**Kick-off: tethered sewer inspection crawler**

Survey contractors ask us for a four-wheel, tethered sewer inspection crawler with a pan-and-rotate camera head that can be raised. They film concrete and clay sewers and grade every joint, so the camera must see the whole wall. We plan 150 a year.

**Pipes and picture**
- Work in pipes of 350 to 800 mm bore, and scan the full wall in all of them.
- Hold the camera on the pipe's axis from 500 to 800 mm, and change height over the full range within 25 s. It must stay up when power fails.
- Turn without end about the pipe's axis, and look at least 90 degrees to each side.
- Carry its own light.

**Driving**
- At least 25 m/min.
- Slopes of 20 degrees, up and down, against 50 N of tether drag.
- At least 40 mm of clearance under the body.
- No more than 25 kg, since two people lower it into the manhole.

**Recovery**
- A dead crawler is hauled out by its tether with 150 kgf (1470 N), straight or 20 degrees round a bend, where one side may take the whole pull.

**Environment**
- IP68, for 5 m of water with grit and grease. The body must stand a gas fill of 0.8 bar.

**Given interfaces**
- Our reel supplies 48 V and 240 W. The tether is 8 mm thick, has an aramid braid, and carries supply, RS-485 and video.
- Crews must be able to take off the head and the tether by hand on site, without opening the body.

**Cost**
- Works cost below 6,000 euros without reel and console, and no more than 5,000 euros of dedicated tooling in total.

Processes and suppliers are open.

**Design reasoning**

## What the pipe asks for

The wheels ride on the curved wall. With 196 mm over the wheels and a 6 mm tyre shoulder, the pipe's centre lies 6 + √((R − 6)² − 92²) above the tyres' lowest line: 148 mm in a 350 pipe, 232 in a 500 and 389 in an 800. The lens must therefore travel from 232 to 389 mm, and sit low enough to scan in a 350.

Other cases:

- **Climb:** 25 kg × 9.81 × sin 20° + 50 N = 134 N.
- **Wheel load:** a 20 kg crawler on one wheel puts 196 N there. The bearing centres turn this into 196 × 41 / 17.5 = 460 N on the outer axle bearing.
- **Haul:** 1470 N on one side at 20 degrees.
- **Gas:** 0.8 bar, above the 0.5 bar of 5 m of water.

## Choices that set the layout

| Question | Chosen | Alternative, and why it loses |
|---|---|---|
| Motors | One per side, lengthwise | Across the body, a 123 mm motor needs 35 mm more than the 88 mm room. The wider track lifts the crawler and cuts scan clearance in a 350 pipe from 29 to 16 mm |
| Link between axles | Seven small gears | Five equal gears would be 62.5 mm across and reach 31 mm below the axle. With tips, play and sealing rim they break the 40 mm clearance. A chain needs a tensioner in a sealed pocket |
| Raising | Parallel links | A single arm tilts the head by the lift angle. A mast needs its 157 mm stroke stowed under a lens only 232 mm up |
| Lift drive | Worm | A screw and crank changes its leverage through the travel; a worm does not, and can also hold the load |

## Four wheels above a low belly

Wheels of 150 mm put the axles 75 mm up and the belly 50. Each pinion shaft has 20 teeth of module 1.5. Two 32-tooth idlers each way lead to 20-tooth gears cut on the axles. The idlers sit 9 mm above the axles, so the pockets of both end 57.5 mm above the floor.

A bought 2:1 bevel pair turns the drive through the corner. The motor's flat only turns the bevel pinion, which has two bearings of its own. If one wheel takes a side's full 10.8 N m at the current limit, its teeth see 10.8 / 0.015 = 720 N.

## A camera that rises level

Links of 266 mm swing from 0 to 60 degrees and move the lens from 212 to 442 mm. The two pivots at each end are offset 32 mm forward and 40 down. The links thus stay at least 40 mm apart across their line; pivots straight above each other would leave 20 at full height.

The worm's lead angle is atan(4.71 / 56.5) = 4.8 degrees. It locks if friction exceeds about 0.08, so no brake is fitted.

## Turning without winding up the lead

The barrel turns on a fixed hollow spindle with a six-way slip ring inside. Its motor walks a 16-tooth pinion round a 48-tooth sun gear. The camera pans between fork arms, through 12 and 86 teeth. Both fixed gears slip at about 1.1 N m when the head is knocked.

| Axis | Needed | Available |
|---|---|---|
| Wheels, each side | 67 N × 0.075 = 5.0 N m | 4 × 2, less 10% = 7.2 N m |
| Lift, level links | 4.7 kg × 9.81 × 0.266, plus links = 13 N m | 2 × 30 × 0.33 = 20 N m |
| Rotation | about 0.15 N m of unbalance, plus seals | 0.25 × 3, less losses = 0.7 N m |
| Pan | about 0.24 seals + 0.15 weight = 0.39 N m | 0.4 N m |

The lifted mass and the head's torques are estimates.

## Water outside, gas inside

Axles, lift shaft and barrel have lip seals facing the water, with greased O-rings behind them to hold the gas. The camera uses V-rings against grit. O-rings that turn get 11% squeeze, to keep drag low. At 0.8 bar the lid sees 0.08 × 368 × 95 = 2.8 kN, or 140 N on each of its 20 M4 screws.

## Hauling it out dead

The braid is potted in a steel cone inside a clamp. Two wire stays take the pull to two 15 mm posts, and a slack loop in the tether keeps the pull off the electrical plug. Each stay screws into its post with a nipple that is turned by hand by two wings, 24 mm across; an 11 mm hexagon would need a spanner on site. If one stay takes the whole pull at 20 degrees, the nipple's M8 core sees 1470 × sin 20° × 7 / 26.6 = 132 MPa of bending plus 42 of tension, below A2-70's yield of 450. One post, 84 mm long with the stay's swivel up to 7 mm beyond, sees at most 1470 × sin 20° × 91 / 330 = 139 MPa of bending plus 8 of tension. It enters the tail wall at full diameter, because a thread there would weaken the most loaded section. A 4 mm spring pin takes the pull.

## Pieces for 150 a year

The tooling limit rules out dies for housings. They are machined from stock; the bevel gears and the worm wheel are bought. Only the tyre needs a mould.

| Pieces | Material | Process and what it asks |
|---|---|---|
| Tub, lid, lift housing, links, carrier, camera housing | aluminium 6061-T6 | milled; rounded pocket corners |
| Lamps, barrel, head socket | aluminium 6061-T6 | turned, then milled; undercuts behind threads |
| Hubs, tail socket, posts, spindle, pan stubs | stainless 304 | turned; seal tracks and lead-ins |
| Axles | stainless 420 | turned, hobbed, ground |
| Pinion shafts, idlers, worm | 42CrMo4 | turned; shafts and idlers hobbed, worm hardened and polished |
| Sun and pan gears | brass C360 | turned, hobbed |
| Nuts, small pinions | stainless 303 | turned; pinions hobbed |
| Gear hood | PA12 | printed; thin wall, no tool |
| Tyres | nitrile rubber | moulded onto a ribbed disc |

## Power and leads

A converter makes 24 V. The wheel motors take 2 × 3.8 A × 24 V = 182 W, and lamps, lift and head about 30 W more. The controller limits the total, because both wheel motors at peak would exceed the supply. A resistor absorbs what the motors generate when the crawler is hauled.

Drive and control boards sit in the body, and two smaller boards in head and camera. A coiled lead follows the lift; plain leads serve lamps and lift motor.

## Building and servicing it

1. Bearings, idler pins and pinion shafts go into the tub, then gears, covers and hubs.
2. Both motors are built onto one bulkhead, lowered in and slid 7.5 mm forward into mesh.
3. Electronics, tail fittings and nose follow. The lift is bolted to the lid, and the lid closes the body.
4. Links, carrier, lamps, head, wheels and tether come last.

For service, the head comes off with one nut and each wheel with one screw. With lid and hood off, two screws free the motor unit.

## Check against the brief

| Target | Verdict |
|---|---|
| Full scan, 350 to 800 mm | Room met: the panned camera sweeps 82 mm about an axis 64 above centre, leaving 29 mm in a 350 pipe. Focus to be tested there, with the crown 49 mm from the window |
| On axis, 500 to 800 mm | Met: 212 to 442 mm covers 232 to 389 |
| Height change in 25 s | Met by rating: 60 / 3.2 = 19 s |
| Stays up without power | Not shown for a greased worm; to be tested under vibration. If it creeps, the lift motor needs a brake |
| Endless turn, 90 degrees aside | Endless turn met. Pan has 100 degrees each way, but is to be tested: it needs 0.39 N m of 0.4 |
| Own light | Met: two 6 W lamps and two spots |
| 25 m/min | Met by rating: 66.5 rpm × π × 0.15 = 31 m/min |
| 20 degree slopes | Motor force met, 192 N against 134. Grip to be tested: a 20 kg crawler needs friction of 0.64; if the tyres give less, ballast up to 25 kg lowers that to 0.58. Downhill with a slack tether to be tested: the controller ramps stops at 0.5 m/s², which acts like a slope of atan((3.4 + 0.5) / 9.2) = 23 degrees, below the estimated 26 at which it tips, and stops it from full speed in 0.27 m. A ramp of 2 m/s² would act like atan((3.4 + 2) / 9.2) = 30 degrees and lift the rear wheels. The 26 hangs on the estimated lifted mass, so it is to be measured with the lift part way up. A cut supply bypasses the ramp, so that stop is to be tested on the slope |
| 40 mm clearance | Met: 50 mm |
| 25 kg | About 20 kg estimated; to be weighed |
| 1470 N haul | Post at 147 MPa at most, below 304's yield of about 205. Seats and pins in the tail wall, potting, stays and clamp to be tested |
| IP68, 0.8 bar | To be tested |
| 48 V, 240 W | Met at the crawler's end: (182 + 30) / 0.95 = 223 W at rated load, with the converter's losses. The controller holds the 24 V side to 9.5 A, which draws 9.5 × 24 / 0.95 = 240 W; the converter's full 10 A would draw 253. With 100 m of tether the reel must feed up to 60 V × 5 A = 300 W. Whether it can is to be confirmed; if not, the controller's limit must drop |
| 8 mm tether: supply, RS-485, video | Met: the cone's bore is 8.2 mm, and three pairs and a screen fill the plug's 7 contacts |
| Head and tether off by hand | To be tested by hand in grit. Tether, without a tool: one plug nut and two winged nipples, each of which carries the whole 1470 N at 174 MPa, below A2-70's yield of 450; whether they stay tight on the drive is to be tested too. Head: one nut, but round and drilled for a pin spanner; it must get finger grips like the plug nut's |
| Cost and tooling | Not costed, so quotes are needed before release; stock machining, bought gears and two wheel motors serve it |

Weak spots still open:

- The pan drive has almost no torque in reserve. It needs a slower gear motor with more torque.
- The lift has no slip clutch, so a knock on the raised head reaches the worm wheel. Its teeth must be worked out for that, or a clutch added.
- The head's weight lies forward. With a slack tether and the lift part way up, the crawler tips at an estimated 26 degrees downhill, and at about 23 if it stops there at 0.5 m/s², so descents steeper than 23 need a taut one. If it tips earlier when measured, the tail needs ballast.

design.py (build123d, millimetres) builds the pieces and their assembly, and ends with product, the parts list, where each made piece names the folder of its shop programs. Its other words: bodies: what moves as one, the first standing still; joins: how the copies of a body hold; joints: a tree, each at 0 in the pose drawn; loops: pins that close a linkage; couples: gears, screws, belts and cables; rolls: how it runs on the floor; cables: drawn only; order: each copy with the way it comes from, and how far; show: about six seconds of the product at work; along: threaded on before the wire is fixed; yearly: how many are made in a year; spec: the ratings, loads, sizes and flows of such a product; drives: what moves each axis; tools: tool points with their payload. Part 1 of 5:

FILE: design.py
"""Tethered four-wheel sewer inspection crawler with a parallel lift and a pan-and-rotate camera head."""

import math
from collections import namedtuple

from build123d import *


X, Y, Z = Vector(1, 0, 0), Vector(0, 1, 0), Vector(0, 0, 1)
UP, DOWN = (Align.CENTER, Align.CENTER, Align.MIN), (Align.CENTER, Align.CENTER, Align.MAX)
CUT = Mode.SUBTRACT
SIGNS = (1, -1)

# ---------------------------------------------------------------- shop standards
PITCH = {1.6: 0.35, 2: 0.4, 2.5: 0.45, 3: 0.5, 4: 0.7, 5: 0.8, 6: 1, 8: 1.25}
CLEAR = {1.6: 1.8, 2: 2.4, 2.5: 2.9, 3: 3.4, 4: 4.5, 5: 5.5, 6: 6.6}
COUNTERBORE = {3: 6, 4: 8}
CAP_HEAD = {2.5: 4.5, 3: 5.5, 4: 7, 5: 8.5}
HEX_KEY = {2: 1.5, 2.5: 2, 3: 2.5, 4: 3, 5: 4, 6: 5}
SMALL_KEY = {2: 0.9, 2.5: 1.5, 3: 2, 4: 2.5, 6: 4, 8: 4}  # countersunk, button and set screws
PAN_HEAD = {1.6: (3.2, 1.3), 2: (4, 1.6), 2.5: (5, 2.1), 3: (5.6, 2.4)}
SINK = 2.24  # countersink over screw diameter, ISO 10642
DRILL_POINT = 140
LEAD_IN, EDGE = 0.4, 0.5
SLIDE = 0.04  # play of a spigot, taken off the shaft
TIGHT = 0.01  # one ring of each bearing is tight by so much, and the other free by as much, so that nothing is pressed through the balls
END_PLAY = 0.2  # of a shaft between its bearings' shoulders
PRESS = 0.02  # the undersize reamer for a pin that stays in
CORD, RING_GROOVE_W, RING_GROOVE_DEEP = 1.5, 2, 1.15  # O-rings on shafts and spigots
EASY_GROOVE_DEEP = 1.33  # for O-rings that turn: 11% squeeze, no stretch, packed with grease
SWING_GROOVE_DEEP, SWING_WAY = 1.28, 0.5  # for O-rings that only swing: 15% squeeze; the bore beside them clears the shaft
FACE_GROOVE = {1.5: (2.1, 1.1), 2: (2.6, 1.5), 2.5: (3.3, 1.9)}  # cord: width, depth
GLAND_M, GLAND_PITCH, GLAND_THREAD, GLAND_H = 12, 1.5, 6, 19
VALVE_M, VALVE_PITCH = 8, 1
GLASS_PLAY = 0.1  # a glass floats on its O-ring
SPRING_IN = 0.2  # a spring is drawn so far into what it presses
DOWEL_D, DOWEL_L, DOWEL_IN = 4, 10, 6
SPRING_PIN_D, SPRING_PIN_L, SPRING_PIN_WALL, SPRING_PIN_CHAMFER, SPRING_PIN_SLOT = 4, 24, 0.8, 0.75, 0.48  # ISO 8752, in a drilled hole


class Bearing(namedtuple("Bearing", "bore outside width")):
    @property
    def seat(self):  # N7
        return self.outside - TIGHT

    @property
    def free_seat(self):  # H7
        return self.outside + TIGHT

    @property
    def journal(self):  # k6
        return self.bore + TIGHT

    @property
    def free_journal(self):  # g6
        return self.bore - TIGHT


B608, B6001, B6002, B6701 = Bearing(8, 22, 7), Bearing(12, 28, 8), Bearing(15, 32, 9), Bearing(12, 18, 4)
B6802, B6804, B6901, B6903 = Bearing(15, 24, 5), Bearing(20, 32, 7), Bearing(12, 24, 6), Bearing(17, 30, 7)
B6901_FLANGE = (26.5, 1.5)
AXLE_SEAL, ROLL_SEAL, LIFT_SHAFT_SEAL = Bearing(12, 22, 5), Bearing(25, 35, 5), Bearing(15, 22, 4)
IDLER_BUSH, LINK_BUSH = Bearing(8, 12, 8), Bearing(8, 10, 7.5)

Motor = namedtuple("Motor", "d gearbox can encoder shaft flat shaft_l flat_l boss boss_h circle holes screw deep")
DRIVE_MOTOR = Motor(42, 42, 67, 14, 8, 7, 22, 16, 25, 2.5, 35, 4, 4, 8)
LIFT_MOTOR = Motor(28, 38, 38, 0, 6, 5.5, 16, 12, 16, 2, 22, 4, 3, 5)
ROLL_MOTOR = Motor(16, 21, 23, 8, 3, 2.5, 12, 9, 6, 1, 11, 2, 2, 3.5)
PAN_MOTOR = Motor(12, 9, 15, 0, 3, 2.5, 10, 9, 4, 0.8, 9, 2, 1.6, 1.5)
PAN_MOTOR_FLATS, PAN_TERMINAL = 10, 4

# ---------------------------------------------------------------- wheels and gear train
WHEEL_D, WHEEL_W, DISC_D, WHEELBASE = 150, 16, 134, 250
WHEEL_Y = 82  # inner face
AXLE_Z, MIDDLE = WHEEL_D / 2, WHEELBASE / 2
TYRE_SHOULDER, TREAD_GROOVES, TREAD_W, TREAD_DEEP = 6, 40, 2.5, 1.5
RIM_RIB_D, RIM_RIB_W = 138, 4  # keys the rubber to the disc
WHEEL_RECESS_D, WHEEL_RECESS, WHEEL_WEB = 32, 1.2, 4.5
AXLE_D, AXLE_TRACK_D, AXLE_BOSS_D = 12, 11.97, 16  # the bearing slides over the seals' track
AXLE_SQUARE, AXLE_SQUARE_L, AXLE_END_D, WHEEL_SQUARE_R = 9.5, 10.4, 11.2, 1.6  # the square's corners pass inside the seals
AXLE_END = WHEEL_Y + WHEEL_W - WHEEL_WEB
MODULE, PINION_TEETH, IDLER_TEETH, BACKLASH = 1.5, 20, 32, 0.1
GEAR_Y, GEAR_W, GEAR_ROOM = 53.5, 8, 1
TRAIN_Z = 84
PINION_TO_IDLER, IDLER_TO_IDLER = MODULE * (PINION_TEETH + IDLER_TEETH) / 2, MODULE * IDLER_TEETH
IDLER_X = [MIDDLE - PINION_TO_IDLER - IDLER_TO_IDLER, MIDDLE - PINION_TO_IDLER, MIDDLE + PINION_TO_IDLER, MIDDLE + PINION_TO_IDLER + IDLER_TO_IDLER]
TRAIN = [(0, AXLE_Z, PINION_TEETH), *[(x, TRAIN_Z, IDLER_TEETH) for x in IDLER_X[:2]], (MIDDLE, TRAIN_Z, PINION_TEETH),
         *[(x, TRAIN_Z, IDLER_TEETH) for x in IDLER_X[2:]], (WHEELBASE, AXLE_Z, PINION_TEETH)]
IDLER_PIN_L, IDLER_PIN_Y = 20, 44.3
BEVEL_TEETH, BEVEL_FACE, BEVEL_PINION_BACK, BEVEL_WHEEL_BACK, BEVEL_HUB_D = (15, 30), 8, 24.5, 20.5, 24  # from the apex
BEVEL_SHANK_L, BEVEL_PIN_AT = 18, 17
MOTOR_X, MOTOR_Y, MOTOR_SCREW_GRIP, MOTOR_SLIDE = 79, 22, 8, 7.5  # the motors lie behind their faces, and weigh the tail down
BULKHEAD_X, BULKHEAD_TOP, BULKHEAD_PLAY, BULKHEAD_WEB = MIDDLE - BEVEL_PINION_BACK, 109, 0.1, 7.5
BULKHEAD_T, BULKHEAD_SCREWS, BULKHEAD_SINK = BULKHEAD_X - MOTOR_X, [(85, 0), (95, 0)], 4.5
HOOD_X, HOOD_T, HOOD_PLAY, HOOD_SCREWS = (86, 151), 1.5, 0.4, [(93, s * MOTOR_Y) for s in SIGNS]
HUB_SPIGOT_D, HUB_SPIGOT_L, HUB_FLANGE_D, HUB_FLANGE_T, HUB_D, HUB_NOSE_D, HUB_STEP, HUB_L = 34, 4.5, 42, 5, 36, 28, 10, 15.5
HUB_EAR_AT, HUB_EAR_R, HUB_EAR_ANGLE, HUB_RINGS = 26, 5, 50, (5.8, 8.7)

# ---------------------------------------------------------------- body
TAIL_X, FRONT_X, NOSE_X = -72, 322, 374
BELLY_Z, SEAM_Z, DECK_Z = 50, 120, 130
TUB_Y, TAIL_Y, NOSE_Y, TAPER_X = 62, 50, 54, 40
TAIL_RAMP, FRONT_RAMP = (16, 7), (26, 16)
ROOM_X, ROOM_Y, FLOOR_Z, ROOM_R = (-53, 308), 44, 60, 11
WALL_Y = 53  # floor of the gear pockets
PEDESTAL_L, PEDESTAL_Y, PEDESTAL_TOP, STOP_TOP = 28, 9, 99, 76
SEAL_LAND, SEAL_BEND = 2, 6
LID_EDGE, LID_SCREW_SINK = 8, 4.2
LID_SCREWS = [(x, s * 55) for x in (-28, 8, 55, 113, 137, 195, 242, 278) for s in SIGNS] + [(x, s * 22) for x in (-67.5, 317.5) for s in SIGNS]
LID_DOWELS = [(-10, 55.5), (260, -55.5)]
COVER_L, COVER_TOP, COVER_T, COVER_R, COVER_EDGE = 318, 119, 5, 10, 1
COVER_SCREWS = [(MIDDLE + s * x, z) for x, z in ((150, 59), (133, 111), (63, 56.5), (63, 112)) for s in SIGNS] + [(MIDDLE, 57), (MIDDLE, 111)]
NOSE_TOP, NOSE_SLOPE, NOSE_CHIN, NOSE_R = 102, 18, 8, 12
NOSE_BOTTOM, NOSE_ROOM_Z = BELLY_Z + FRONT_RAMP[1], 84
NOSE_ROOM, NOSE_WAY_D = (72, 20, 42, 6.5), 18  # width, height, depth, corner
NOSE_SCREWS, NOSE_SCREW_SEAT = [(s * 45, z) for s in SIGNS for z in (76, 94)], 43
NOSE_DOWELS = [(s * 47, 85) for s in SIGNS]
NOSE_GLANDS, DECK_GLAND, DECK_VALVE = [(357, s * 14) for s in SIGNS], (236, 0), (-44, 0)

# ---------------------------------------------------------------- electronics in the body
BOARD_T = 1.6
CONVERTER, CONVERTER_X, CONVERTER_HOLES = (62, 38, 16), 264, (48, 26)
CONTROL_BOARD, CONTROL_X, CONTROL_HOLES, CONTROL_STANDOFF = (72, 76), CONVERTER_X, (56, 54), 30
DRIVE_BOARD, DRIVE_X, DRIVE_HOLES, DRIVE_STANDOFF = (72, 80), 189, (62, 54), 6
GAP_PAD, GAP_PAD_AT, GAP_PAD_SQUEEZE, CONVERTER_EAR = (16, 44, 2), 3, 0.25, 3
PAD_BOSS_TOP = FLOOR_Z + DRIVE_STANDOFF - GAP_PAD[2] * (1 - GAP_PAD_SQUEEZE)
DUMP_RESISTOR, DUMP_SCREW, DUMP_HOLE_AT, DUMP_LEGS = (21, 16, 5), (281, -28), 6, (6, 10.2)  # TO-247: its hole lies so far from the end; its legs' length and spacing
# on both boards x runs backward and y to the right
DRIVE_PLUGS = {"supply": (-29, -9), "link": (-17, 12), "left": (21, -13), "right": (21, 13), "lift": (6, -33), "lamps": (6, 33), "dump": (-22, 35)}
CONTROL_PLUGS = {"tether": (-26, -3), "link": (29, 0), "head": (8, 31), "angle": (8, 20)}
LEAD_D, COIL_R, COIL_TURNS = 4.5, 14, 9  # the blue leads outside

# ---------------------------------------------------------------- tether connection; lengths run backward from the tail face
TETHER_Z, TETHER_D = 88, 8
TAIL_PILOT_D, TAIL_PILOT_L, TAIL_FLANGE_D, TAIL_FLANGE_T, TAIL_CIRCLE, TAIL_SOCKET_L = 25, 6, 56, 7, 46, 68
TAIL_M, TAIL_PITCH, TAIL_THREAD_L = 36, 1.5, 14
PLUG_SPIGOT_D, PLUG_SPIGOT_L, PLUG_COLLAR_D, PLUG_COLLAR_T, PLUG_BODY_L, PLUG_L, PLUG_END_D = 28, 24, 33, 4, 34, 72, 21
PLUG_NUT_D, PLUG_NUT_L, PLUG_NUT_LIP, PLUG_NUT_FLUTES = 48, 36, 16, 6
TAIL_INSERT_D, INSERT_L, INSERT_GAP, TAIL_WAY_D, PLUG_RING_AT = 18, 12, 0.5, 14.5, 2.5
INSERT_NOSE, INSERT_STOP, INSERT_RING_AT, INSERT_STEP = 2.6, 5.6, 9, 2  # an insert's collar and O-ring, from its mating face; its body is so much thinner than the collar
INSERT_LUG, LUG_IN = 6, 0.5  # width of the lug that clocks an insert, and how far its middle lies inside the rim
INSERT_CLIP_T, INSERT_CLIP_W, INSERT_CLIP_GROOVE = 1, 1.8, (1.1, 0.5)  # the groove's width and depth are those of DIN 472
KEY_PIN_L, KEY_PIN_IN, KEY_PLAY = 24, 6, 0.1  # a key pin enters 17.5 before home, the nut's thread at 16 or less, the contacts at 5
TAIL_PIN_D, TAIL_PIN_AT = 3, 12
BOOT_M, BOOT_PITCH, BOOT_THREAD, BOOT_L = 16, 1.5, 8, 38
POST_Y, POST_D, POST_L, POST_FLATS, POST_FLATS_AT = 36.5, 15, 84, 13, (62, 10)
POST_SEAT, POST_IN, POST_PLAY, POST_PIN_AT, POST_PIN_WAY_D = 15, 14.5, 0.02, 9, 5  # a post goes into the tail wall at its full size
STAY_D, STAY_M, STAY_STUD, STAY_SLEEVE, STAY_END_Y = 2.5, 8, 9, (6, 10), 9
CLAMP_X, CLAMP_L, CLAMP_W, CLAMP_H, CLAMP_ROUND, CLAMP_PINCH = -450, 62, 40, 20, 12, 0.5
CLAMP_SCREWS, CLAMP_SINK, CLAMP_SLEEVE_X = [(x, s * 11) for x in (4, -18) for s in SIGNS], 8, 17
CONE_X, CONE_D, CONE_L, CONE_BORES, CONE_PLAY = -8, 14, 28, (8.2, 10.6), 0.2

# ---------------------------------------------------------------- lift; the housing's sizes run from the rear pivot
PIVOT_X, PIVOT_Z = 128, 185
FRONT_PIVOT = (32, -40)
LINK_L, LINK_W, LINK_T, LINK_Y, LIFT_ANGLE, LIFT_ENDS = 266, 25, 6, 31, 46, (0, 60)
LIFT_R, LIFT_Y, LIFT_FOOT_X, LIFT_FOOT_Z, LIFT_BASE_Z = 36, 30, 76, -25, DECK_Z - PIVOT_Z
LIFT_SCREWS = [(x, s * 19) for x in (-16, 62) for s in SIGNS]
LIFT_DOWELS, LIFT_WAY, LIFT_SEAL = [(-2, -18), (46, 0)], (14, 15.5), (104, 52, 8)
LIFT_WAY_D, WORM_ROOM_D = 6, 22.4  # the sensor's plug and the worm's bearing pass through these
WORM_TEETH, WORM_D, WORM_L, WORM_WHEEL_W, WORM_BACKLASH = 30, 18, 28, 12, 0.15
WORM_WHEEL_D, WORM_HUB_D, WORM_HUB_END = 49.5, 26, -12  # the worm wheel's
WORM_LEAD, WORM_Z = math.pi * MODULE, -(MODULE * WORM_TEETH + WORM_D) / 2
WORM_PHASE = (90 + LIFT_ANGLE) * WORM_TEETH % 360
WORM_FRONT, WORM_REAR, WORM_TAIL, WORM_SCREW_AT = 19, -22, -54, -50  # bearing shoulders, end and set screw
LIFT_ROOM_D, LIFT_BEARING_Y, LIFT_RING_Y, LIFT_COVER_D, LIFT_COVER_T, LIFT_COVER_CIRCLE = 51, 17, 24.2, 67, 4, 58
LIFT_SHAFT_D, LIFT_COLLAR_D, LIFT_RELIEF = 15, 17.5, (20, 0.4)  # the relief clears a bearing's inner ring
LIFT_SQUARE, LIFT_SQUARE_R, LIFT_END_D = 11.5, 1.6, 14.2  # the square's corners pass inside the seals
LIFT_SHAFT_END = LINK_Y + LINK_T - 0.2
LIFT_KEY, LIFT_KEY_Y = (5, 25, 3, 2.3), 1.5  # width, length, depth in the shaft and in the hub
POT_D, POT_T, POT_SCREWS_APART = 34, 7, 41
PIVOT_SHOULDER, PIVOT_SEAT, PIVOT_THREAD = 10, 27.6, 11
LIFT_MOTOR_X, FLANGE_SPIGOT_D, FLANGE_T, FLANGE_SIZE = -58, 38, 6, (58, 44, 10)
FLANGE_RINGS = (-33, -46)
FLANGE_SCREWS = [(s * 23, t * 8) for s in SIGNS for t in SIGNS]
TUBE_D, TUBE_END, TUBE_BORE, TUBE_FLOOR, TUBE_SEAL_D = 34, -159, 29, -139, 31
TUBE_COLLAR_D, TUBE_COLLAR_T, TUBE_COLLAR_FLAT, TUBE_CLAMP_T, TUBE_NIP = 39, 2, 17.5, 4, 0.1
TUBE_GLAND_X, TUBE_FLAT, TUBE_FLAT_END, TUBE_WAY_D = -150, 14.5, -141, 14
EYE_X, EYE_POST_D, EYE_POST_L, EYE_POST_M, EYE_POST_STUD, EYE_POST_FLATS, EYE_POST_FLATS_AT, EYE_THREAD = 60, 17, 46, 8, 12, 14, (23, 12), (6, 15)

# ---------------------------------------------------------------- carrier and lamps; sizes run from the rear links' upper pivot
HEAD_Z, CARRIER_REAR, CARRIER_RING_T, CARRIER_FRONT = 27, -10, 21, 48
CARRIER_OUTLINE = [(CARRIER_REAR, -8), (22, -52), (CARRIER_FRONT, -52), (CARRIER_FRONT, -25), (32, -25), (CARRIER_REAR + CARRIER_RING_T, -4)]
CARRIER_Y, CARRIER_WAY_D, SOCKET_SCREW_AT = LIFT_Y - 0.1, 18, 6
LAMP_Y, LAMP_Z = 56, -38
BAR_T, BAR_WAIST, BAR_END, BAR_WAY_D, BAR_WAY_AT, BAR_PLUG_L = 18, 28, 74, 7, 10.5, 6
BAR_SCREWS, LAMP_SCREWS_APART, LAMP_WAY_D, LAMP_RING_D = [(s * 20, t * 8.5) for s in SIGNS for t in SIGNS], 24, 6, 10
LAMP_D, LAMP_BACK_D, LAMP_CONE, LAMP_BODY, LAMP_FACE, LAMP_L = 72, 38, 21, 54, 65, 72
FINS, FIN_PITCH, FIN_GAP, FIN_ROOT_D = 6, 5, 2.5, 62
LAMP_FLUTES, LAMP_FLUTE = 8, (12, 2, 8)  # on the bezel: diameter, depth and length
LAMP_M, LAMP_PITCH, LAMP_FLOOR, LED_D, LAMP_GLASS = 64, 1, 24, 50, (60, 4)

# ---------------------------------------------------------------- head; lengths run forward from the carrier's rear face
HEAD_ROLL = 12
SOCKET_D, SOCKET_BACK, SOCKET_M, SOCKET_PITCH, SOCKET_MOUTH = 54, -44, 48, 1.5, 35
PANEL_HEX, PANEL_HEX_L, PANEL_M, PANEL_L, LEAD_PLUG_L = 24, 7, 18, 22, 60
SPIGOT_D, SPIGOT_END, SPIGOT_RINGS, HEAD_INSERT_D, HEAD_PIN_AT, HEAD_PIN_D = 40, 12.5, (29.5, 32.5), 22, 14.8, 4
SPIGOT_WAIST_D, SPIGOT_WAIST = 35.5, (16, 27)  # room for the air that the O-rings shut in as the head is plugged in
COLLAR_D, COLLAR_T, NECK_D = 45, 3, 36
NUT_D, NUT_FROM, NUT_TO, NUT_HOLES, NUT_HOLE = 58, 22, 43, 6, (6, 2.5)
HEAD_D, BARREL_REAR, BARREL_STEP_D, BARREL_STEP, BARREL_SEAM, BARREL_BORE = 96, 44, 90, 54, 104, 88
BARREL_GROOVE_D, BARREL_GROOVE_W = 88.5, 2  # at the foot of the step
BARREL_FLOOR, BARREL_ROOM_D, BARREL_HUB_D, BARREL_HUB_END, ROLL_BEARINGS = 51, 84, 42, 65, (54, 89.5)
BARREL_MOUTH_D, BARREL_MOUTH_AT, ROLL_RING_AT, LUG_R = 89, 96.5, 51.3, 7  # the fork's O-ring passes the screw holes in the wider mouth
BARREL_SCREW_AT, BARREL_VALVE_AT, BARREL_VALVE_SEAT = 99.7, 84, 47.3
ROLL_MODULE, SUN_TEETH, ROLL_PINION_TEETH, FINE_BACKLASH = 0.9, 48, 16, 0.06
ROLL_PINION_W, ROLL_HUB_D, ROLL_HUB_L = 5, 9, 4
SUN_FROM, SUN_TO, SUN_HUB_D, SPINDLE_STEP, SPINDLE_FLAT, MAGNET_AT, MAGNET = 74, 77.5, 23.5, 84.3, 9, 15.5, (3, 2)
SPINDLE_END, SPINDLE_WAY_D = ROLL_BEARINGS[1] + B6903.width, 10
ROLL_CENTRES = ROLL_MODULE * (SUN_TEETH + ROLL_PINION_TEETH) / 2
CLUTCH_T, ROLL_CLUTCH_D, WAVE_SPRING = 2, 36, (20.5, 27, 0.5, 1.5)  # the spring's bore, outside, thickness and working height
SPINDLE_FLAT_FROM, SPINDLE_CLIP_AT = SUN_TO - 1, SUN_TO + CLUTCH_T + WAVE_SPRING[2] + WAVE_SPRING[3]  # the clip lies over two nested springs
PLATE_SLEEVE, ROTOR_SLEEVE, STUB_SLEEVE, SLEEVE_TIGHT = (4, 6, 4), (4.8, 7, 10), (6, 8.2, 16), 0.2  # bore, outside and length
SLIP_RING_D, SLIP_RING_L, SLIP_ROTOR_D, SLIP_ROTOR_OUT = 12.5, 20, 5, 4
FORK_REAR, FORK_RING_AT, FORK_POCKET, FORK_FLOOR, FORK_ROOM_D, FORK_ROOM_END = 92, 94.2, (82.4, 48, 20), 143, 72, 126
PLATE_AT, PLATE_T, PLATE_BOSS_D, PLATE_BOSS_END, PLATE_FLAT, PLATE_CIRCLE, PLATE_SCREWS, PLATE_PLAY, ROLL_MOTOR_AT = 85, 4, 40, 100.5, 41, 78, 3, 0.1, 88
HEAD_BOARD_D, HEAD_BOARD_EDGE, HEAD_BOARD_HOLES, HEAD_STANDOFF = 68, -18, [(-12, 25), (-12, -25), (29, 0)], 16
HEAD_PLUGS = {"slip ring": (4, -27), "camera": (23, 12), "motor": (-13, -13), "home": (6, 27)}
PAN_AT, SLOT, SLOT_EDGE, SLOT_ROOT, ARM_W = 205, 58, 130, 152, 54
ARM_WAY_D, ARM_WAY_AT = 8, 36.7
STUB_D, STUB_SEAT, STUB_FLANGE_D, STUB_FLANGE_T, STUB_CIRCLE = 18, 43.5, 35, 3, 28
STUB_WIDE_D, STUB_WIDE_AT, STUB_PLUG = 20, 32, (10, 5)  # the wire stub's inner O-ring passes the arm's way in the wider bore
STUB_RINGS, STUB_WAY_D, STUB_PILOT_D, STUB_SQUARE, PAN_BEARING_AT = (30.7, 42), 8, 9, (7, 7, 1.75), 21
PAN_RING_AT, V_RING_HUB_D, V_RING_ROOM_D, V_RING_L, V_RING_GRIP = 26.7, 23, 35, 6, 0.6  # the V-ring's length as fitted; it is stretched over its hub
V_RING_AT = SLOT / 2 - V_RING_L
CAMERA_REAR, CAMERA_FRONT, CAMERA_SIZE, CAMERA_HEEL = 165, 237, (57, 66, 6), 5
CAMERA_FLOOR, CAMERA_ROOM, CAMERA_SEAL = 173, (40, 56, 7.5), 2.2
CAMERA_SCREWS = [(s * 23.7, t * 28) for s in SIGNS for t in SIGNS]
PAN_MODULE, PAN_TEETH, PAN_PINION_TEETH, PAN_GEAR_AT, PAN_GEAR_W, PAN_PINION_W = 0.5, 86, 12, 16.5, 3, 6
PAN_CENTRES = PAN_MODULE * (PAN_TEETH + PAN_PINION_TEETH) / 2
PAN_RECESS_D, PAN_RECESS, PAN_CLUTCH_D, PAN_TIP_CHAMFER = 38, 1.7, 13, 0.4
PAN_POT_D, PAN_POT_T, PAN_POT_ROTOR_D, PAN_POT_FLAT, PAN_POT_SEAT_D = 24, 3.5, 14.5, 5.4, 16
CAMERA_BOARD, CAMERA_BOARD_X, CAMERA_BOARD_HOLES = (28, 50), 2, [(5.5, s * 13) for s in SIGNS]
CAMERA_PLUGS = {"power": (-6, 20), "signals": (-5.5, 13), "zoom": (12.5, 13), "sensor": (12.5, -13), "motor": (11, 5), "upper spot": (-1, -20), "lower spot": (-7.5, -20)}
PAN_CLUTCH_AT, DISC_SPRING = PAN_GEAR_AT + PAN_RECESS - CLUTCH_T, (5.2, 10, 0.5, 0.75)  # the spring's bore, outside, thickness and free height
DISC_PAIRS, DISC_TRAVEL = 5, 0.19  # nested pairs, face to face; each is pressed by so much, which gives 650 N
DISC_STACK = DISC_PAIRS * (DISC_SPRING[2] + DISC_SPRING[3] - DISC_TRAVEL)
STUB_TIP_D, STUB_TIP, STUB_TIP_THREAD = 5, PAN_CLUTCH_AT - DISC_STACK, (3, 8.5)  # guides the springs; the washer seats on its end, and so sets their height
STUB_SQUARE_END = PAN_GEAR_AT + PAN_RECESS + 0.2  # the clutch plate bears on the gear, not on the stub
PAN_MOTOR_AT, BRACKET, BRACKET_FLOOR, BRACKET_SCREWS = -9.5, (10, 36, 13), 1.5, (4, 13)
SNOUT_D, SNOUT_FLANGE, SNOUT_FRONT, SNOUT_BORE, POD_W, POD_AT = 62, 243, 267, 36, 26, 38.5
SPOT_D, SPOT_L, SPOT_RIM_D, SPOT_RIM_L, SPOT_WAY_AT, WINDOW = 16, 12, 14, 6, 247, (46, 4)
BEZEL_T, BEZEL_BORE, BEZEL_CIRCLE, BEZEL_SCREWS = 8, 38, 54, 4
CHEEK_L, CHEEK_OUT, CHEEK_EDGE, CHEEK_NOTCH, CHEEK_SINK = 23, 38, 19, (24, 11, 33.5), 5
ZOOM, ZOOM_LENS, ZOOM_SCREWS_APART = (31.6, 34, 26), (30, 24), 43
HALL = (3, 4, 1.5)


# ================================================================ features
def stand(origin, z_dir, x_dir=None):
    """A place at origin whose Z points along z_dir."""
    return Location(Plane(origin, x_dir=x_dir, z_dir=z_dir))


def on(outward, points):
    """Places for holes that open toward outward."""
    return Locations(*[stand(p, outward) for p in points])


def polar(radius, angle):
    return radius * math.cos(math.radians(angle)), radius * math.sin(math.radians(angle))


def circle_of(diameter, count, first=45):
    return [polar(diameter / 2, first + 360 * k / count) for k in range(count)]


def corners(size, x=0):
    return [(x + s * size[0] / 2, t * size[1] / 2) for s in SIGNS for t in SIGNS]


def side_plane(y):
    """Sketched in (x, z), at y."""
    return Plane.XZ.offset(-y)


def half_section(points):
    """The face that is revolved about Z: corners (diameter, z), or (diameter, z, chamfer)."""
    spots, outline = [Vector(p[0] / 2, 0, p[1]) for p in points], []
    for k, (p, here) in enumerate(zip(points, spots)):
        near = spots[k - 1], spots[(k + 1) % len(spots)]
        outline += [here + (q - here).normalized() * p[2] for q in near] if len(p) > 2 and p[2] else [here]
    return Face(Wire.make_polygon(outline))


def hole(*steps):
    """Takes a round hole out at the current places: corners (diameter, depth) from the mouth inward."""
    outline = [(0, -steps[0][1]), *[(d, -deep) for d, deep in steps]] + ([(0, -steps[-1][1])] if steps[-1][0] else [])
    add(Solid.revolve(half_section(outline), 360, Axis.Z), mode=CUT)


def point_of(d):
    return d / 2 / math.tan(math.radians(DRILL_POINT / 2))


def through(d, depth):
    hole((d, 0), (d, depth))


def drilled(d, depth):
    hole((d, 0), (d, depth), (0, depth + point_of(d)))


def seat(d, depth, *further):
    """A bore with its lead-in."""
    hole((d + 2 * LEAD_IN, 0), (d, LEAD_IN), (d, depth), *further)


def dowel_hole(d, depth):
    """Reamed, with the drilled end beyond."""
    core = round(d - 0.2, 1)
    hole((d + 0.6, 0), (d, 0.3), (d, depth), (core, depth), (core, depth + 0.6), (0, depth + 0.6 + point_of(core)))


def tap_drill(m, pitch=None):
    return round(m - (pitch or PITCH[m]), 2)


def tapped(m, depth, pitch=None, start=0):
    """A blind thread, drilled two pitches deeper."""
    core, end = tap_drill(m, pitch), depth + 2 * (pitch or PITCH[m])
    hole((m, start), (m, depth), (core, depth), (core, end), (0, end + point_of(core)))


def countersunk(m, thick):
    hole((SINK * m, 0), (CLEAR[m], (SINK * m - CLEAR[m]) / 2), (CLEAR[m], thick))


def counterbored(m, sink, thick):
    hole((COUNTERBORE[m], 0), (COUNTERBORE[m], sink), (CLEAR[m], sink), (CLEAR[m], thick))


def groove(d_from, d_to, z_from, z_to):
    revolve(half_section([(d_from, z_from), (d_to, z_from), (d_to, z_to), (d_from, z_to)]), Axis.Z, mode=CUT)


def ring_groove(sealed_d, z, inside=False, deep=RING_GROOVE_DEEP):
    """For an O-ring that seals on sealed_d."""
    way = 1 if inside else -1
    groove(sealed_d - way, sealed_d + way * 2 * deep, z - RING_GROOVE_W / 2, z + RING_GROOVE_W / 2)


def swing_groove(track, deep):
    """The corners, for hole, of the groove for an O-ring that swings on a shaft of track."""
    way, root, near, far = track + SWING_WAY, track + 2 * SWING_GROOVE_DEEP, deep - RING_GROOVE_W / 2, deep + RING_GROOVE_W / 2
    return (way, near), (root, near), (root, far), (way, far)


def face_groove(line, cord, inward):
    """For an O-ring that lies along the rim of the face line."""
    width, depth = FACE_GROOVE[cord]
    rims = [Face(line.outer_wire().offset_2d(way * width / 2)) for way in SIGNS]
    extrude(rims[0] - rims[1], depth, dir=inward, mode=CUT)


def rounded(size, plane=Plane.XY, grow=0):
    """A rectangle (length, width, corner radius) about the plane's origin."""
    with BuildSketch(plane) as sketch:
        RectangleRounded(size[0] + 2 * grow, size[1] + 2 * grow, size[2] + grow)
    return sketch.sketch.face()


def flatted(d, flat, z=0, corner=0):
    """A shaft's section with its flat at x = flat."""
    with BuildSketch(Plane.XY.offset(z)) as section:
        Circle(d / 2)
        with Locations((flat, 0)):
            Rectangle(d, 2 * d, align=(Align.MIN, Align.CENTER), mode=CUT)
        if corner:
            fillet(section.vertices().group_by(Axis.X)[-1], corner)
    return section.sketch.face()


def flat_of(motor):
    return motor.flat - motor.shaft / 2


def shaft_keyway(d, z, key):
    with BuildSketch(Plane.YZ.offset(d / 2 - key[2])) as slot:
        with Locations((0, z)):
            SlotOverall(key[1], key[0], rotation=90)
    extrude(slot.sketch, 2 * key[2], mode=CUT)


def hub_keyway(d, z_from, z_to, key):
    with Locations((0, 0, z_from)):
        Box(d / 2 + key[3], key[0] + SLIDE, z_to - z_from, align=(Align.MIN, Align.CENTER, Align.MIN), mode=CUT)


def insert_seat(d, z, way):
    """From the mouth at z: the clip's groove, the lug's notch on -X and the collar's stop, then the narrower bore in which the O-ring seals."""
    body, (wide, deep) = d - INSERT_STEP, INSERT_CLIP_GROOVE
    with on(-way * Z, [(0, 0, z)]):
        seat(d, INSERT_STOP, (body + 2 * LEAD_IN, INSERT_STOP), (body, INSERT_STOP + LEAD_IN), (body, INSERT_L + INSERT_GAP))
    groove(body, d + 2 * deep, z + way * (INSERT_NOSE - wide), z + way * INSERT_NOSE)
    with on(-way * Z, [(LUG_IN - d / 2, 0, z)]):
        through(INSERT_LUG, INSERT_STOP)


def spanner_flats(across, z, length):
    with Locations(*[(s * across, 0, z) for s in SIGNS]):
        Box(across, 2 * across, length, mode=CUT)


def tooth_flank(module, teeth, backlash):
    """(radius, half the tooth's angle) from the root to the tip of a 20 degree involute."""
    involute = lambda a: math.tan(a) - a
    pitch = module * teeth / 2
    base, root, tip = pitch * math.cos(math.radians(20)), pitch - 1.25 * module, pitch + module
    half = lambda r: (math.pi * module / 2 - backlash) / (2 * pitch) + involute(math.radians(20)) - involute(math.acos(min(base / r, 1)))
    start = max(base, root)
    radii = [root] * (base > root) + [start + (tip - start) * f for f in (0, 0.15, 0.4, 0.7, 1)]
    return [(r, math.degrees(half(r))) for r in radii]


def gear_outline(module, teeth, backlash, z=0):
    """A spur gear's section, with a tooth on +X."""
    flank, step, edges = tooth_flank(module, teeth, backlash), 360 / teeth, []
    at = lambda r, a: Vector(*polar(r, a), z)
    for k in range(teeth):
        for s in SIGNS:
            spots = [at(r, k * step + s * a) for r, a in flank]
            edges += [Edge.make_spline(spots[-5:])] + [Edge.make_line(*spots[:2])] * (len(spots) > 5)
        (root, foot), (tip, land) = flank[0], flank[-1]
        edges.append(Edge.make_three_point_arc(at(tip, k * step - land), at(tip, k * step), at(tip, k * step + land)))
        edges.append(Edge.make_three_point_arc(at(root, k * step + foot), at(root, (k + 0.5) * step), at(root, (k + 1) * step - foot)))
    return Face(Wire(edges))


def spur_teeth(module, teeth, backlash, z_from, z_to):
    extrude(gear_outline(module, teeth, backlash, z_from), z_to - z_from, dir=Z)


def meshing(teeth, way, mate_teeth, mate_turn):
    """How far a gear is turned to mesh with a mate, seen from which it lies at the angle way."""
    return (way + 180 + (180 - (mate_turn - way) * mate_teeth) / teeth) % (360 / teeth)


def train_phases():
    """How far each gear of one side is turned, so that all mesh with the pinion shaft at 0."""
    phases = {3: 0}
    for a, b in ((3, 2), (2, 1), (1, 0), (3, 4), (4, 5), (5, 6)):
        way = math.degrees(math.atan2(TRAIN[a][1] - TRAIN[b][1], TRAIN[b][0] - TRAIN[a][0]))
        phases[b] = meshing(TRAIN[b][2], way, TRAIN[a][2], phases[a])
    return [phases[k] for k in range(len(TRAIN))]


# ================================================================ body
HUB_TURNS = {0: HUB_EAR_ANGLE, WHEELBASE: -HUB_EAR_ANGLE}
HUB_SCREWS = [(x + s * polar(HUB_EAR_AT, a)[0], AXLE_Z - s * polar(HUB_EAR_AT, a)[1]) for x, a in HUB_TURNS.items() for s in SIGNS]
FLOOR_SCREWS = corners(CONVERTER_HOLES, CONVERTER_X) + corners(CONTROL_HOLES, CONTROL_X) + corners(DRIVE_HOLES, DRIVE_X) + [DUMP_SCREW]
POST_PINS = [(TAIL_X + POST_PIN_AT, s * POST_Y) for s in SIGNS]


def body_plan(z):
    half = [(TAIL_X, TAIL_Y), (-TAPER_X, TUB_Y), (WHEELBASE + TAPER_X, TUB_Y), (FRONT_X, NOSE_Y)]
    with BuildSketch(Plane.XY.offset(z)) as plan:
        Polygon(*[(x, -y) for x, y in half], *half[::-1], align=None)
        fillet(plan.vertices().filter_by(lambda v: abs(v.Y) > TUB_Y - 1), 20)
        fillet(plan.vertices().group_by(Axis.X)[0], LID_EDGE + 1)
    return plan.sketch.face()


def tub_room(z, grow=0):
    return rounded((ROOM_X[1] - ROOM_X[0], 2 * ROOM_Y, ROOM_R), Plane((sum(ROOM_X) / 2, 0, z)), grow)


def seal_offset(cord):
    return SEAL_LAND + FACE_GROOVE[cord][0] / 2


def gear_room(y, grow=0):
    with BuildSketch(side_plane(y)) as room:
        for x, z, teeth in TRAIN:
            with Locations((x, z)):
                Circle(MODULE * (teeth + 2) / 2 + GEAR_ROOM + grow)
        fillet(room.vertices().filter_by(lambda v: 0 < v.X < WHEELBASE), SEAL_BEND + seal_offset(2) - grow)
    return room.sketch.face()


def make_tub():
    with BuildPart() as tub:
        extrude(body_plan(BELLY_Z), SEAM_Z - BELLY_Z, dir=Z)
        with BuildSketch(Plane.XZ):  # ramps
            Polygon((TAIL_X, BELLY_Z), (TAIL_X + TAIL_RAMP[0], BELLY_Z), (TAIL_X, BELLY_Z + TAIL_RAMP[1]), align=None)
            Polygon((FRONT_X, BELLY_Z), (FRONT_X, NOSE_BOTTOM), (FRONT_X - FRONT_RAMP[0], BELLY_Z), align=None)
        extrude(amount=TUB_Y, both=True, mode=CUT)
        extrude(tub_room(FLOOR_Z), SEAM_Z - FLOOR_Z, dir=Z, mode=CUT)
        extrude(rounded((PEDESTAL_L, 2 * PEDESTAL_Y, 2), Plane((MIDDLE, 0, FLOOR_Z))), PEDESTAL_TOP - FLOOR_Z, dir=Z)
        extrude(rounded((PEDESTAL_L, 2 * PEDESTAL_Y, 2), Plane((BULKHEAD_X + PEDESTAL_L / 2, 0, FLOOR_Z))), STOP_TOP - FLOOR_Z, dir=Z)  # stops the bulkhead in mesh
        extrude(rounded((*GAP_PAD[:2], 1), Plane((DRIVE_X - GAP_PAD_AT, 0, FLOOR_Z))), PAD_BOSS_TOP - FLOOR_Z, dir=Z)  # takes the wheel bridges' heat
        face_groove(tub_room(SEAM_Z, seal_offset(2.5)), 2.5, -Z)
        with on(Z, [(x, y, SEAM_Z) for x, y in LID_SCREWS]):
            tapped(4, 8)
        with on(Z, [(x, y, SEAM_Z) for x, y in LID_DOWELS]):
            dowel_hole(DOWEL_D - PRESS, DOWEL_IN)
        with on(Z, [(x, y, FLOOR_Z) for x, y in FLOOR_SCREWS]):
            tapped(3, 7)
        with on(Z, [(x, y, FLOOR_Z) for x, y in BULKHEAD_SCREWS]):
            tapped(4, 6.6)
        for s in SIGNS:  # gear pockets with their bearing seats
            extrude(gear_room(s * TUB_Y), TUB_Y - WALL_Y, dir=-s * Y, mode=CUT)
            face_groove(gear_room(s * TUB_Y, seal_offset(2)), 2, -s * Y)
            with on(s * Y, [(x, s * WALL_Y, AXLE_Z) for x in HUB_TURNS]):
                seat(B6001.free_seat, B6001.width, (24, B6001.width), (24, WALL_Y - ROOM_Y))
            with on(s * Y, [(MIDDLE, s * WALL_Y, TRAIN_Z)]):
                seat(B6901.free_seat, WALL_Y - ROOM_Y - LEAD_IN, (B6901.free_seat + 2 * LEAD_IN, WALL_Y - ROOM_Y))
            with on(s * Y, [(MIDDLE, s * PEDESTAL_Y, TRAIN_Z)]):
                seat(B608.seat, B608.width, (18, B608.width), (18, PEDESTAL_Y))
            with on(s * Y, [(x, s * WALL_Y, TRAIN_Z) for x in IDLER_X]):
                seat(IDLER_BUSH.bore - PRESS, WALL_Y - ROOM_Y)
            with on(s * Y, [(x, s * TUB_Y, z) for x, z in COVER_SCREWS + HUB_SCREWS]):
                tapped(4, 8.5)
        with on(X, [(FRONT_X, 0, NOSE_ROOM_Z)]):
            through(NOSE_WAY_D, FRONT_X - ROOM_X[1])
        with on(X, [(FRONT_X, y, z) for y, z in NOSE_SCREWS]):
            tapped(4, 8.5)
        with on(X, [(FRONT_X, y, z) for y, z in NOSE_DOWELS]):
            dowel_hole(DOWEL_D - PRESS, DOWEL_IN)
        with on(-X, [(TAIL_X, 0, TETHER_Z)]):
            seat(TAIL_PILOT_D, ROOM_X[0] - TAIL_X)
        with on(-X, [(TAIL_X, y, TETHER_Z + z) for y, z in circle_of(TAIL_CIRCLE, 4)]):
            tapped(4, 10)
        with on(-X, [(TAIL_X, s * POST_Y, TETHER_Z) for s in SIGNS]):
            seat(POST_D, POST_SEAT)
        with on(Z, [(*p, SEAM_Z) for p in POST_PINS]):  # the posts' pins go in from above, outside the lid's seal, and are driven out through the belly
            through(SPRING_PIN_D, SEAM_Z - BELLY_Z)
            drilled(POST_PIN_WAY_D, SEAM_Z - TETHER_Z - SPRING_PIN_L / 2 - 1)
        with on(-Z, [(*p, BELLY_Z) for p in POST_PINS]):
            drilled(POST_PIN_WAY_D, TETHER_Z - BELLY_Z - SPRING_PIN_L / 2 - 1)
    return tub.part


def make_lid():
    thick = DECK_Z - SEAM_Z
    with BuildPart() as lid:
        extrude(body_plan(0), thick, dir=Z)
        fillet(lid.edges().group_by(Axis.Z)[-1], LID_EDGE)
        with on(Z, [(*p, thick) for p in LID_SCREWS]):
            counterbored(4, LID_SCREW_SINK, thick)
        with on(-Z, [(*p, 0) for p in LID_DOWELS]):
            dowel_hole(DOWEL_D + 0.05, 4.5)
        with on(Z, [(PIVOT_X + x, y, thick) for x, y in LIFT_SCREWS]):
            through(CLEAR[5], thick)
        with on(Z, [(PIVOT_X + x, y, thick) for x, y in LIFT_DOWELS]):
            dowel_hole(DOWEL_D - PRESS, DOWEL_IN)
        with on(Z, [(PIVOT_X + LIFT_WAY[0], LIFT_WAY[1], thick)]):
            through(LIFT_WAY_D + 1, thick)
        with on(Z, [(*DECK_GLAND, thick)]):
            through(GLAND_M, thick)
        with on(Z, [(*DECK_VALVE, thick)]):
            through(VALVE_M, thick)
    return lid.part


def make_gear_cover():
    with BuildPart() as cover:
        extrude(rounded((COVER_L, COVER_TOP - BELLY_Z, COVER_R), Plane((0, 0, (COVER_TOP + BELLY_Z) / 2 - TRAIN_Z), X, -Y)), COVER_T, dir=Y)
        chamfer(cover.edges().group_by(Axis.Y)[-1], COVER_EDGE)
        with on(Y, [(x - MIDDLE, COVER_T, AXLE_Z - TRAIN_Z) for x in HUB_TURNS]):
            seat(HUB_SPIGOT_D, COVER_T)
        with on(Y, [(x - MIDDLE, COVER_T, z - TRAIN_Z) for x, z in COVER_SCREWS]):
            countersunk(4, COVER_T)
        with on(Y, [(x - MIDDLE, COVER_T, z - TRAIN_Z) for x, z in HUB_SCREWS]):
            through(CLEAR[4], COVER_T)
        with on(-Y, [(x - MIDDLE, 0, 0) for x in IDLER_X]):  # the idler pins also locate the cover
            seat(IDLER_BUSH.bore + 0.05, 2.6)
    return cover.part


def nose_room(grow=0):
    return rounded((*NOSE_ROOM[:2], NOSE_ROOM[3]), Plane.YZ, grow)


def make_nose_cap():
    length, low, high = NOSE_X - FRONT_X, NOSE_BOTTOM - NOSE_ROOM_Z, NOSE_TOP - NOSE_ROOM_Z
    with BuildPart() as nose:
        with BuildSketch(Plane.XZ):
            Polygon((0, low), (length - NOSE_CHIN, low), (length, low + NOSE_CHIN), (length, high - 2), (length - 2, high), (NOSE_SLOPE + 2, high),
                    (2, SEAM_Z - NOSE_ROOM_Z), (0, SEAM_Z - NOSE_ROOM_Z), align=None)
        extrude(amount=NOSE_Y, both=True)
        with BuildSketch() as plan:
            Rectangle(length, 2 * NOSE_Y, align=(Align.MIN, Align.CENTER))
            fillet(plan.vertices().group_by(Axis.X)[-1], NOSE_R)
        extrude(amount=SEAM_Z, both=True, mode=Mode.INTERSECT)
        extrude(nose_room(), NOSE_ROOM[2], dir=X, mode=CUT)
        face_groove(nose_room(seal_offset(2)), 2, X)
        with on(X, [(length, y, z - NOSE_ROOM_Z) for y, z in NOSE_SCREWS]):
            counterbored(4, length - NOSE_SCREW_SEAT, length)
        with on(-X, [(0, y, z - NOSE_ROOM_Z) for y, z in NOSE_DOWELS]):
            dowel_hole(DOWEL_D + 0.05, 4.5)
        with on(Z, [(x - FRONT_X, y, high) for x, y in NOSE_GLANDS]):
            through(GLAND_M, high - NOSE_ROOM[1] / 2)
    return nose.part


def make_bulkhead():  # stands on the floor between the walls; Z runs forward from the motors' faces, Y up from their axes
    low, high, rear = FLOOR_Z - TRAIN_Z, BULKHEAD_TOP - TRAIN_Z, BULKHEAD_T - B6802.width - BULKHEAD_WEB
    with BuildPart() as plate:
        with BuildSketch() as outline:
            with Locations((0, (low + high) / 2)):
                Rectangle(2 * ROOM_Y - BULKHEAD_PLAY, high - low)
            chamfer(outline.vertices(), 1.5)
        extrude(amount=BULKHEAD_T)
        with on(Z, [(s * MOTOR_Y, 0, BULKHEAD_T) for s in SIGNS]):
            seat(B6802.free_seat, B6802.width, (21, B6802.width), (21, BULKHEAD_T))
        with on(-Z, [(s * MOTOR_Y, 0, 0) for s in SIGNS]):
            seat(DRIVE_MOTOR.boss + 0.1, DRIVE_MOTOR.boss_h + 0.5, (B6802.free_seat + 0.6, DRIVE_MOTOR.boss_h + 0.5), (B6802.free_seat, DRIVE_MOTOR.boss_h + 0.8), (B6802.free_seat, rear + END_PLAY))
        with on(Z, [(s * MOTOR_Y + x, y, BULKHEAD_T) for s in SIGNS for x, y in circle_of(DRIVE_MOTOR.circle, 4)]):
            counterbored(4, BULKHEAD_T - MOTOR_SCREW_GRIP, BULKHEAD_T)
        with on(Y, [(y, high, x - MOTOR_X) for x, y in BULKHEAD_SCREWS]):
            counterbored(4, BULKHEAD_SINK, high - low)
        with on(Y, [(y, high, x - MOTOR_X) for x, y in HOOD_SCREWS]):
            tapped(3, 7.5)
    return plate.part


def make_gear_hood():  # keeps the leads out of the bevel gears, and their grease off the boards
    (rear, front), top, foot = HOOD_X, BULKHEAD_TOP + HOOD_T, FLOOR_Z + HOOD_PLAY
    with BuildPart() as hood:
        with BuildSketch(Plane.XZ) as side:
            Polygon((rear, BULKHEAD_TOP), (front - HOOD_T, BULKHEAD_TOP), (front - HOOD_T, foot), (front, foot), (front, top), (rear, top), align=None)
            fillet(side.vertices().sort_by_distance((front, top, 0))[0], 8)
            fillet(side.vertices().sort_by_distance((front - HOOD_T, BULKHEAD_TOP, 0))[0], 8 - HOOD_T)
        extrude(amount=ROOM_Y - HOOD_PLAY, both=True)
        with on(Z, [(*p, top) for p in HOOD_SCREWS]):
            through(CLEAR[3], HOOD_T)
    return hood.part

# ================================================================ wheel drive; Z runs outward from the crawler's middle plane
def make_axle():
    outer, journal, shoulder = TUB_Y + COVER_T - HUB_SPIGOT_L, B6001.journal, AXLE_END - AXLE_SQUARE_L
    square, plane = (AXLE_SQUARE - SLIDE, AXLE_SQUARE - SLIDE, 1), Plane.XY.offset(shoulder)
    with BuildPart() as axle:
        revolve(half_section([(0, WALL_Y - B6001.width), (journal, WALL_Y - B6001.width, EDGE), (journal, WALL_Y), (AXLE_BOSS_D, WALL_Y), (AXLE_BOSS_D, outer), (journal, outer),
                              (journal, outer + B6001.width), (AXLE_TRACK_D, outer + B6001.width), (AXLE_TRACK_D, shoulder - 1), (AXLE_END_D, shoulder), (AXLE_END_D, AXLE_END, EDGE),
                              (0, AXLE_END)]), Axis.Z)
        spur_teeth(MODULE, PINION_TEETH, BACKLASH, GEAR_Y, GEAR_Y + GEAR_W)
        extrude(rounded(square, plane, 5) - rounded(square, plane), AXLE_SQUARE_L, dir=Z, mode=CUT)
        with on(Z, [(0, 0, AXLE_END)]):
            tapped(6, 13)
    return axle.part


def make_pinion_shaft():  # tight only in its outer bearing, which the bevel wheel backs as it goes home
    back, small, stem = MOTOR_Y + BEVEL_WHEEL_BACK, B608.free_journal, B6901.free_journal
    with BuildPart() as shaft:
        revolve(half_section([(0, PEDESTAL_Y - B608.width), (small, PEDESTAL_Y - B608.width, EDGE), (small, PEDESTAL_Y + END_PLAY), (stem, PEDESTAL_Y + END_PLAY, EDGE), (stem, back - 1),
                              (B6901.journal, back), (B6901.journal, back + B6901.width), (15, back + B6901.width), (15, GEAR_Y), (0, GEAR_Y)]), Axis.Z)
        spur_teeth(MODULE, PINION_TEETH, BACKLASH, GEAR_Y, GEAR_Y + GEAR_W)
        with on(Y, [(0, stem / 2, MOTOR_Y + BEVEL_PIN_AT)]):
            through(SPRING_PIN_D, stem)
    return shaft.part


def make_idler():
    with BuildPart() as idler:
        spur_teeth(MODULE, IDLER_TEETH, BACKLASH, 0, GEAR_W)
        with on(Z, [(0, 0, GEAR_W)]):
            seat(IDLER_BUSH.outside, GEAR_W)
    return idler.part


def make_hub():
    spigot, ear_d, floor, seal = HUB_SPIGOT_D - SLIDE, 2 * (HUB_EAR_AT + HUB_EAR_R), B6001.width + END_PLAY - HUB_SPIGOT_L, HUB_L - AXLE_SEAL.width
    with BuildPart() as hub:
        revolve(half_section([(B6001.free_seat, -HUB_SPIGOT_L, LEAD_IN), (spigot, -HUB_SPIGOT_L, LEAD_IN), (spigot, 0), (ear_d + 1, 0), (ear_d + 1, HUB_FLANGE_T),
                              (HUB_D, HUB_FLANGE_T), (HUB_D, HUB_STEP, 2), (HUB_NOSE_D, HUB_STEP), (HUB_NOSE_D, HUB_L, EDGE), (AXLE_SEAL.outside, HUB_L, LEAD_IN),
                              (AXLE_SEAL.outside, seal), (AXLE_D + 0.6, seal, 0.3), (AXLE_D + 0.6, floor + 0.4), (23, floor + 0.4), (23, floor), (B6001.free_seat, floor)]), Axis.Z)
        with BuildSketch(Plane.XY.offset(-HUB_L)):
            lean = math.degrees(math.acos((HUB_FLANGE_D / 2 - HUB_EAR_R) / HUB_EAR_AT))
            (x0, y0), (x1, y1) = polar(HUB_FLANGE_D / 2, lean), polar(HUB_EAR_R, lean)
            x1 += HUB_EAR_AT
            Circle(HUB_FLANGE_D / 2)
            Polygon((x1, -y1), (x1, y1), (x0, y0), (-x0, y0), (-x1, y1), (-x1, -y1), (-x0, -y0), (x0, -y0), align=None)
            with Locations(*[(s * HUB_EAR_AT, 0) for s in SIGNS]):
                Circle(HUB_EAR_R)
        extrude(amount=3 * HUB_L, mode=Mode.INTERSECT)
        ring_groove(HUB_SPIGOT_D, -HUB_SPIGOT_L / 2)
        for z in HUB_RINGS:
            ring_groove(AXLE_TRACK_D, z, inside=True, deep=EASY_GROOVE_DEEP)
        with on(Z, [(s * HUB_EAR_AT, 0, HUB_FLANGE_T) for s in SIGNS]):
            through(CLEAR[4], HUB_FLANGE_T)
    return hub.part


def rim_outline():
    low, high = (WHEEL_W - RIM_RIB_W) / 2, (WHEEL_W + RIM_RIB_W) / 2
    return [(DISC_D, 0), (DISC_D, low), (RIM_RIB_D, low), (RIM_RIB_D, high), (DISC_D, high), (DISC_D, WHEEL_W)]


def make_wheel():
    with BuildPart() as wheel:
        revolve(half_section([(0, WHEEL_RECESS), (WHEEL_RECESS_D, WHEEL_RECESS), (WHEEL_RECESS_D + 2 * WHEEL_RECESS, 0), *rim_outline(), (0, WHEEL_W)]), Axis.Z)
        extrude(rounded((AXLE_SQUARE, AXLE_SQUARE, WHEEL_SQUARE_R)), WHEEL_W - WHEEL_WEB, dir=Z, mode=CUT)
        with on(Z, [(0, 0, WHEEL_W)]):
            countersunk(6, WHEEL_WEB)
    return wheel.part


def make_tyre():
    with BuildPart() as tyre:
        revolve(half_section([*rim_outline(), (WHEEL_D, WHEEL_W), (WHEEL_D, 0)]), Axis.Z)
        fillet(tyre.edges().filter_by(GeomType.CIRCLE).group_by(SortBy.RADIUS)[-1], TYRE_SHOULDER)
        with PolarLocations(WHEEL_D / 2, TREAD_GROOVES, 180 / TREAD_GROOVES):
            Box(2 * TREAD_DEEP, TREAD_W, 3 * WHEEL_W, mode=CUT)
    return tyre.part


# ================================================================ tether connection; Z runs backward from the tail face
def make_tail_socket():
    pilot, floor = TAIL_PILOT_D - SLIDE, TAIL_SOCKET_L - PLUG_SPIGOT_L - INSERT_GAP
    thread = TAIL_SOCKET_L - TAIL_THREAD_L
    with BuildPart() as socket:
        revolve(half_section([(TAIL_WAY_D, -TAIL_PILOT_L, EDGE), (pilot, -TAIL_PILOT_L, EDGE), (pilot, 0), (TAIL_FLANGE_D, 0, EDGE), (TAIL_FLANGE_D, TAIL_FLANGE_T, 1),
                              (TAIL_M, TAIL_FLANGE_T), (TAIL_M, TAIL_SOCKET_L, 1), (PLUG_SPIGOT_D, TAIL_SOCKET_L, 0.8), (PLUG_SPIGOT_D, floor), (TAIL_WAY_D, floor)]), Axis.Z)
        groove(TAIL_M - 2.4, TAIL_M + 1, thread - 4, thread)
        ring_groove(TAIL_PILOT_D, -TAIL_PILOT_L / 2)
        insert_seat(TAIL_INSERT_D, floor, -1)
        with on(Z, [(TAIL_PIN_AT, 0, floor)]):  # for the key
            dowel_hole(TAIL_PIN_D - PRESS, KEY_PIN_IN)
        with on(Z, [(*p, TAIL_FLANGE_T) for p in circle_of(TAIL_CIRCLE, 4)]):
            through(CLEAR[4], TAIL_FLANGE_T)
    return socket.part


def make_plug_shell():
    body = PLUG_SPIGOT_D - SLIDE
    with BuildPart() as shell:
        revolve(half_section([(TAIL_WAY_D, -PLUG_SPIGOT_L), (body, -PLUG_SPIGOT_L, EDGE), (body, 0), (PLUG_COLLAR_D, 0, 0.3), (PLUG_COLLAR_D, PLUG_COLLAR_T, 0.3),
                              (body, PLUG_COLLAR_T), (body, PLUG_BODY_L), (PLUG_END_D, PLUG_L), (BOOT_M, PLUG_L), (BOOT_M, PLUG_L - BOOT_THREAD - 3),
                              (TAIL_WAY_D, PLUG_L - BOOT_THREAD - 3)]), Axis.Z)
        ring_groove(PLUG_SPIGOT_D, -PLUG_RING_AT)
        insert_seat(TAIL_INSERT_D, -PLUG_SPIGOT_L, 1)
        with BuildSketch(Plane.YZ.offset(TAIL_PIN_AT - TAIL_PIN_D / 2 - 2 * KEY_PLAY)):  # keyway, which ends short of the O-ring
            with Locations((0, -PLUG_SPIGOT_L)):
                SlotCenterToCenter(2 * (KEY_PIN_L - KEY_PIN_IN - INSERT_GAP), TAIL_PIN_D + KEY_PLAY, rotation=90)
        extrude(amount=2 * TAIL_PIN_D, mode=CUT)
    return shell.part


def make_plug_nut():
    start, bore = PLUG_NUT_LIP - PLUG_NUT_L, PLUG_SPIGOT_D + 0.4
    with BuildPart() as nut:
        revolve(half_section([(TAIL_M, start, 0.3), (PLUG_NUT_D, start, 1.5), (PLUG_NUT_D, PLUG_NUT_LIP - 8), (PLUG_NUT_D - 12, PLUG_NUT_LIP), (bore, PLUG_NUT_LIP, EDGE),
                              (bore, 0, LEAD_IN), (TAIL_M, 0)]), Axis.Z)
        groove(TAIL_M - 1, TAIL_M + 0.5, -PLUG_COLLAR_T, 0)
        with PolarLocations(PLUG_NUT_D / 2 + 3, PLUG_NUT_FLUTES):  # finger grips
            Cylinder(5.5, 2 * PLUG_NUT_L, mode=CUT)
    return nut.part


def make_tow_post():  # its seat takes the bending and its pin the pull; the flats turn it until the pin's hole lines up
    d = POST_D - POST_PLAY
    with BuildPart() as post:
        revolve(half_section([(0, -POST_IN), (d, -POST_IN, EDGE), (d, POST_L, EDGE), (0, POST_L)]), Axis.Z)
        spanner_flats(POST_FLATS, *POST_FLATS_AT)
        with on(Y, [(0, d / 2, -POST_PIN_AT)]):
            through(SPRING_PIN_D, d)
        with on(Z, [(0, 0, POST_L)]):
            tapped(STAY_M, STAY_STUD + 1.5)
    return post.part
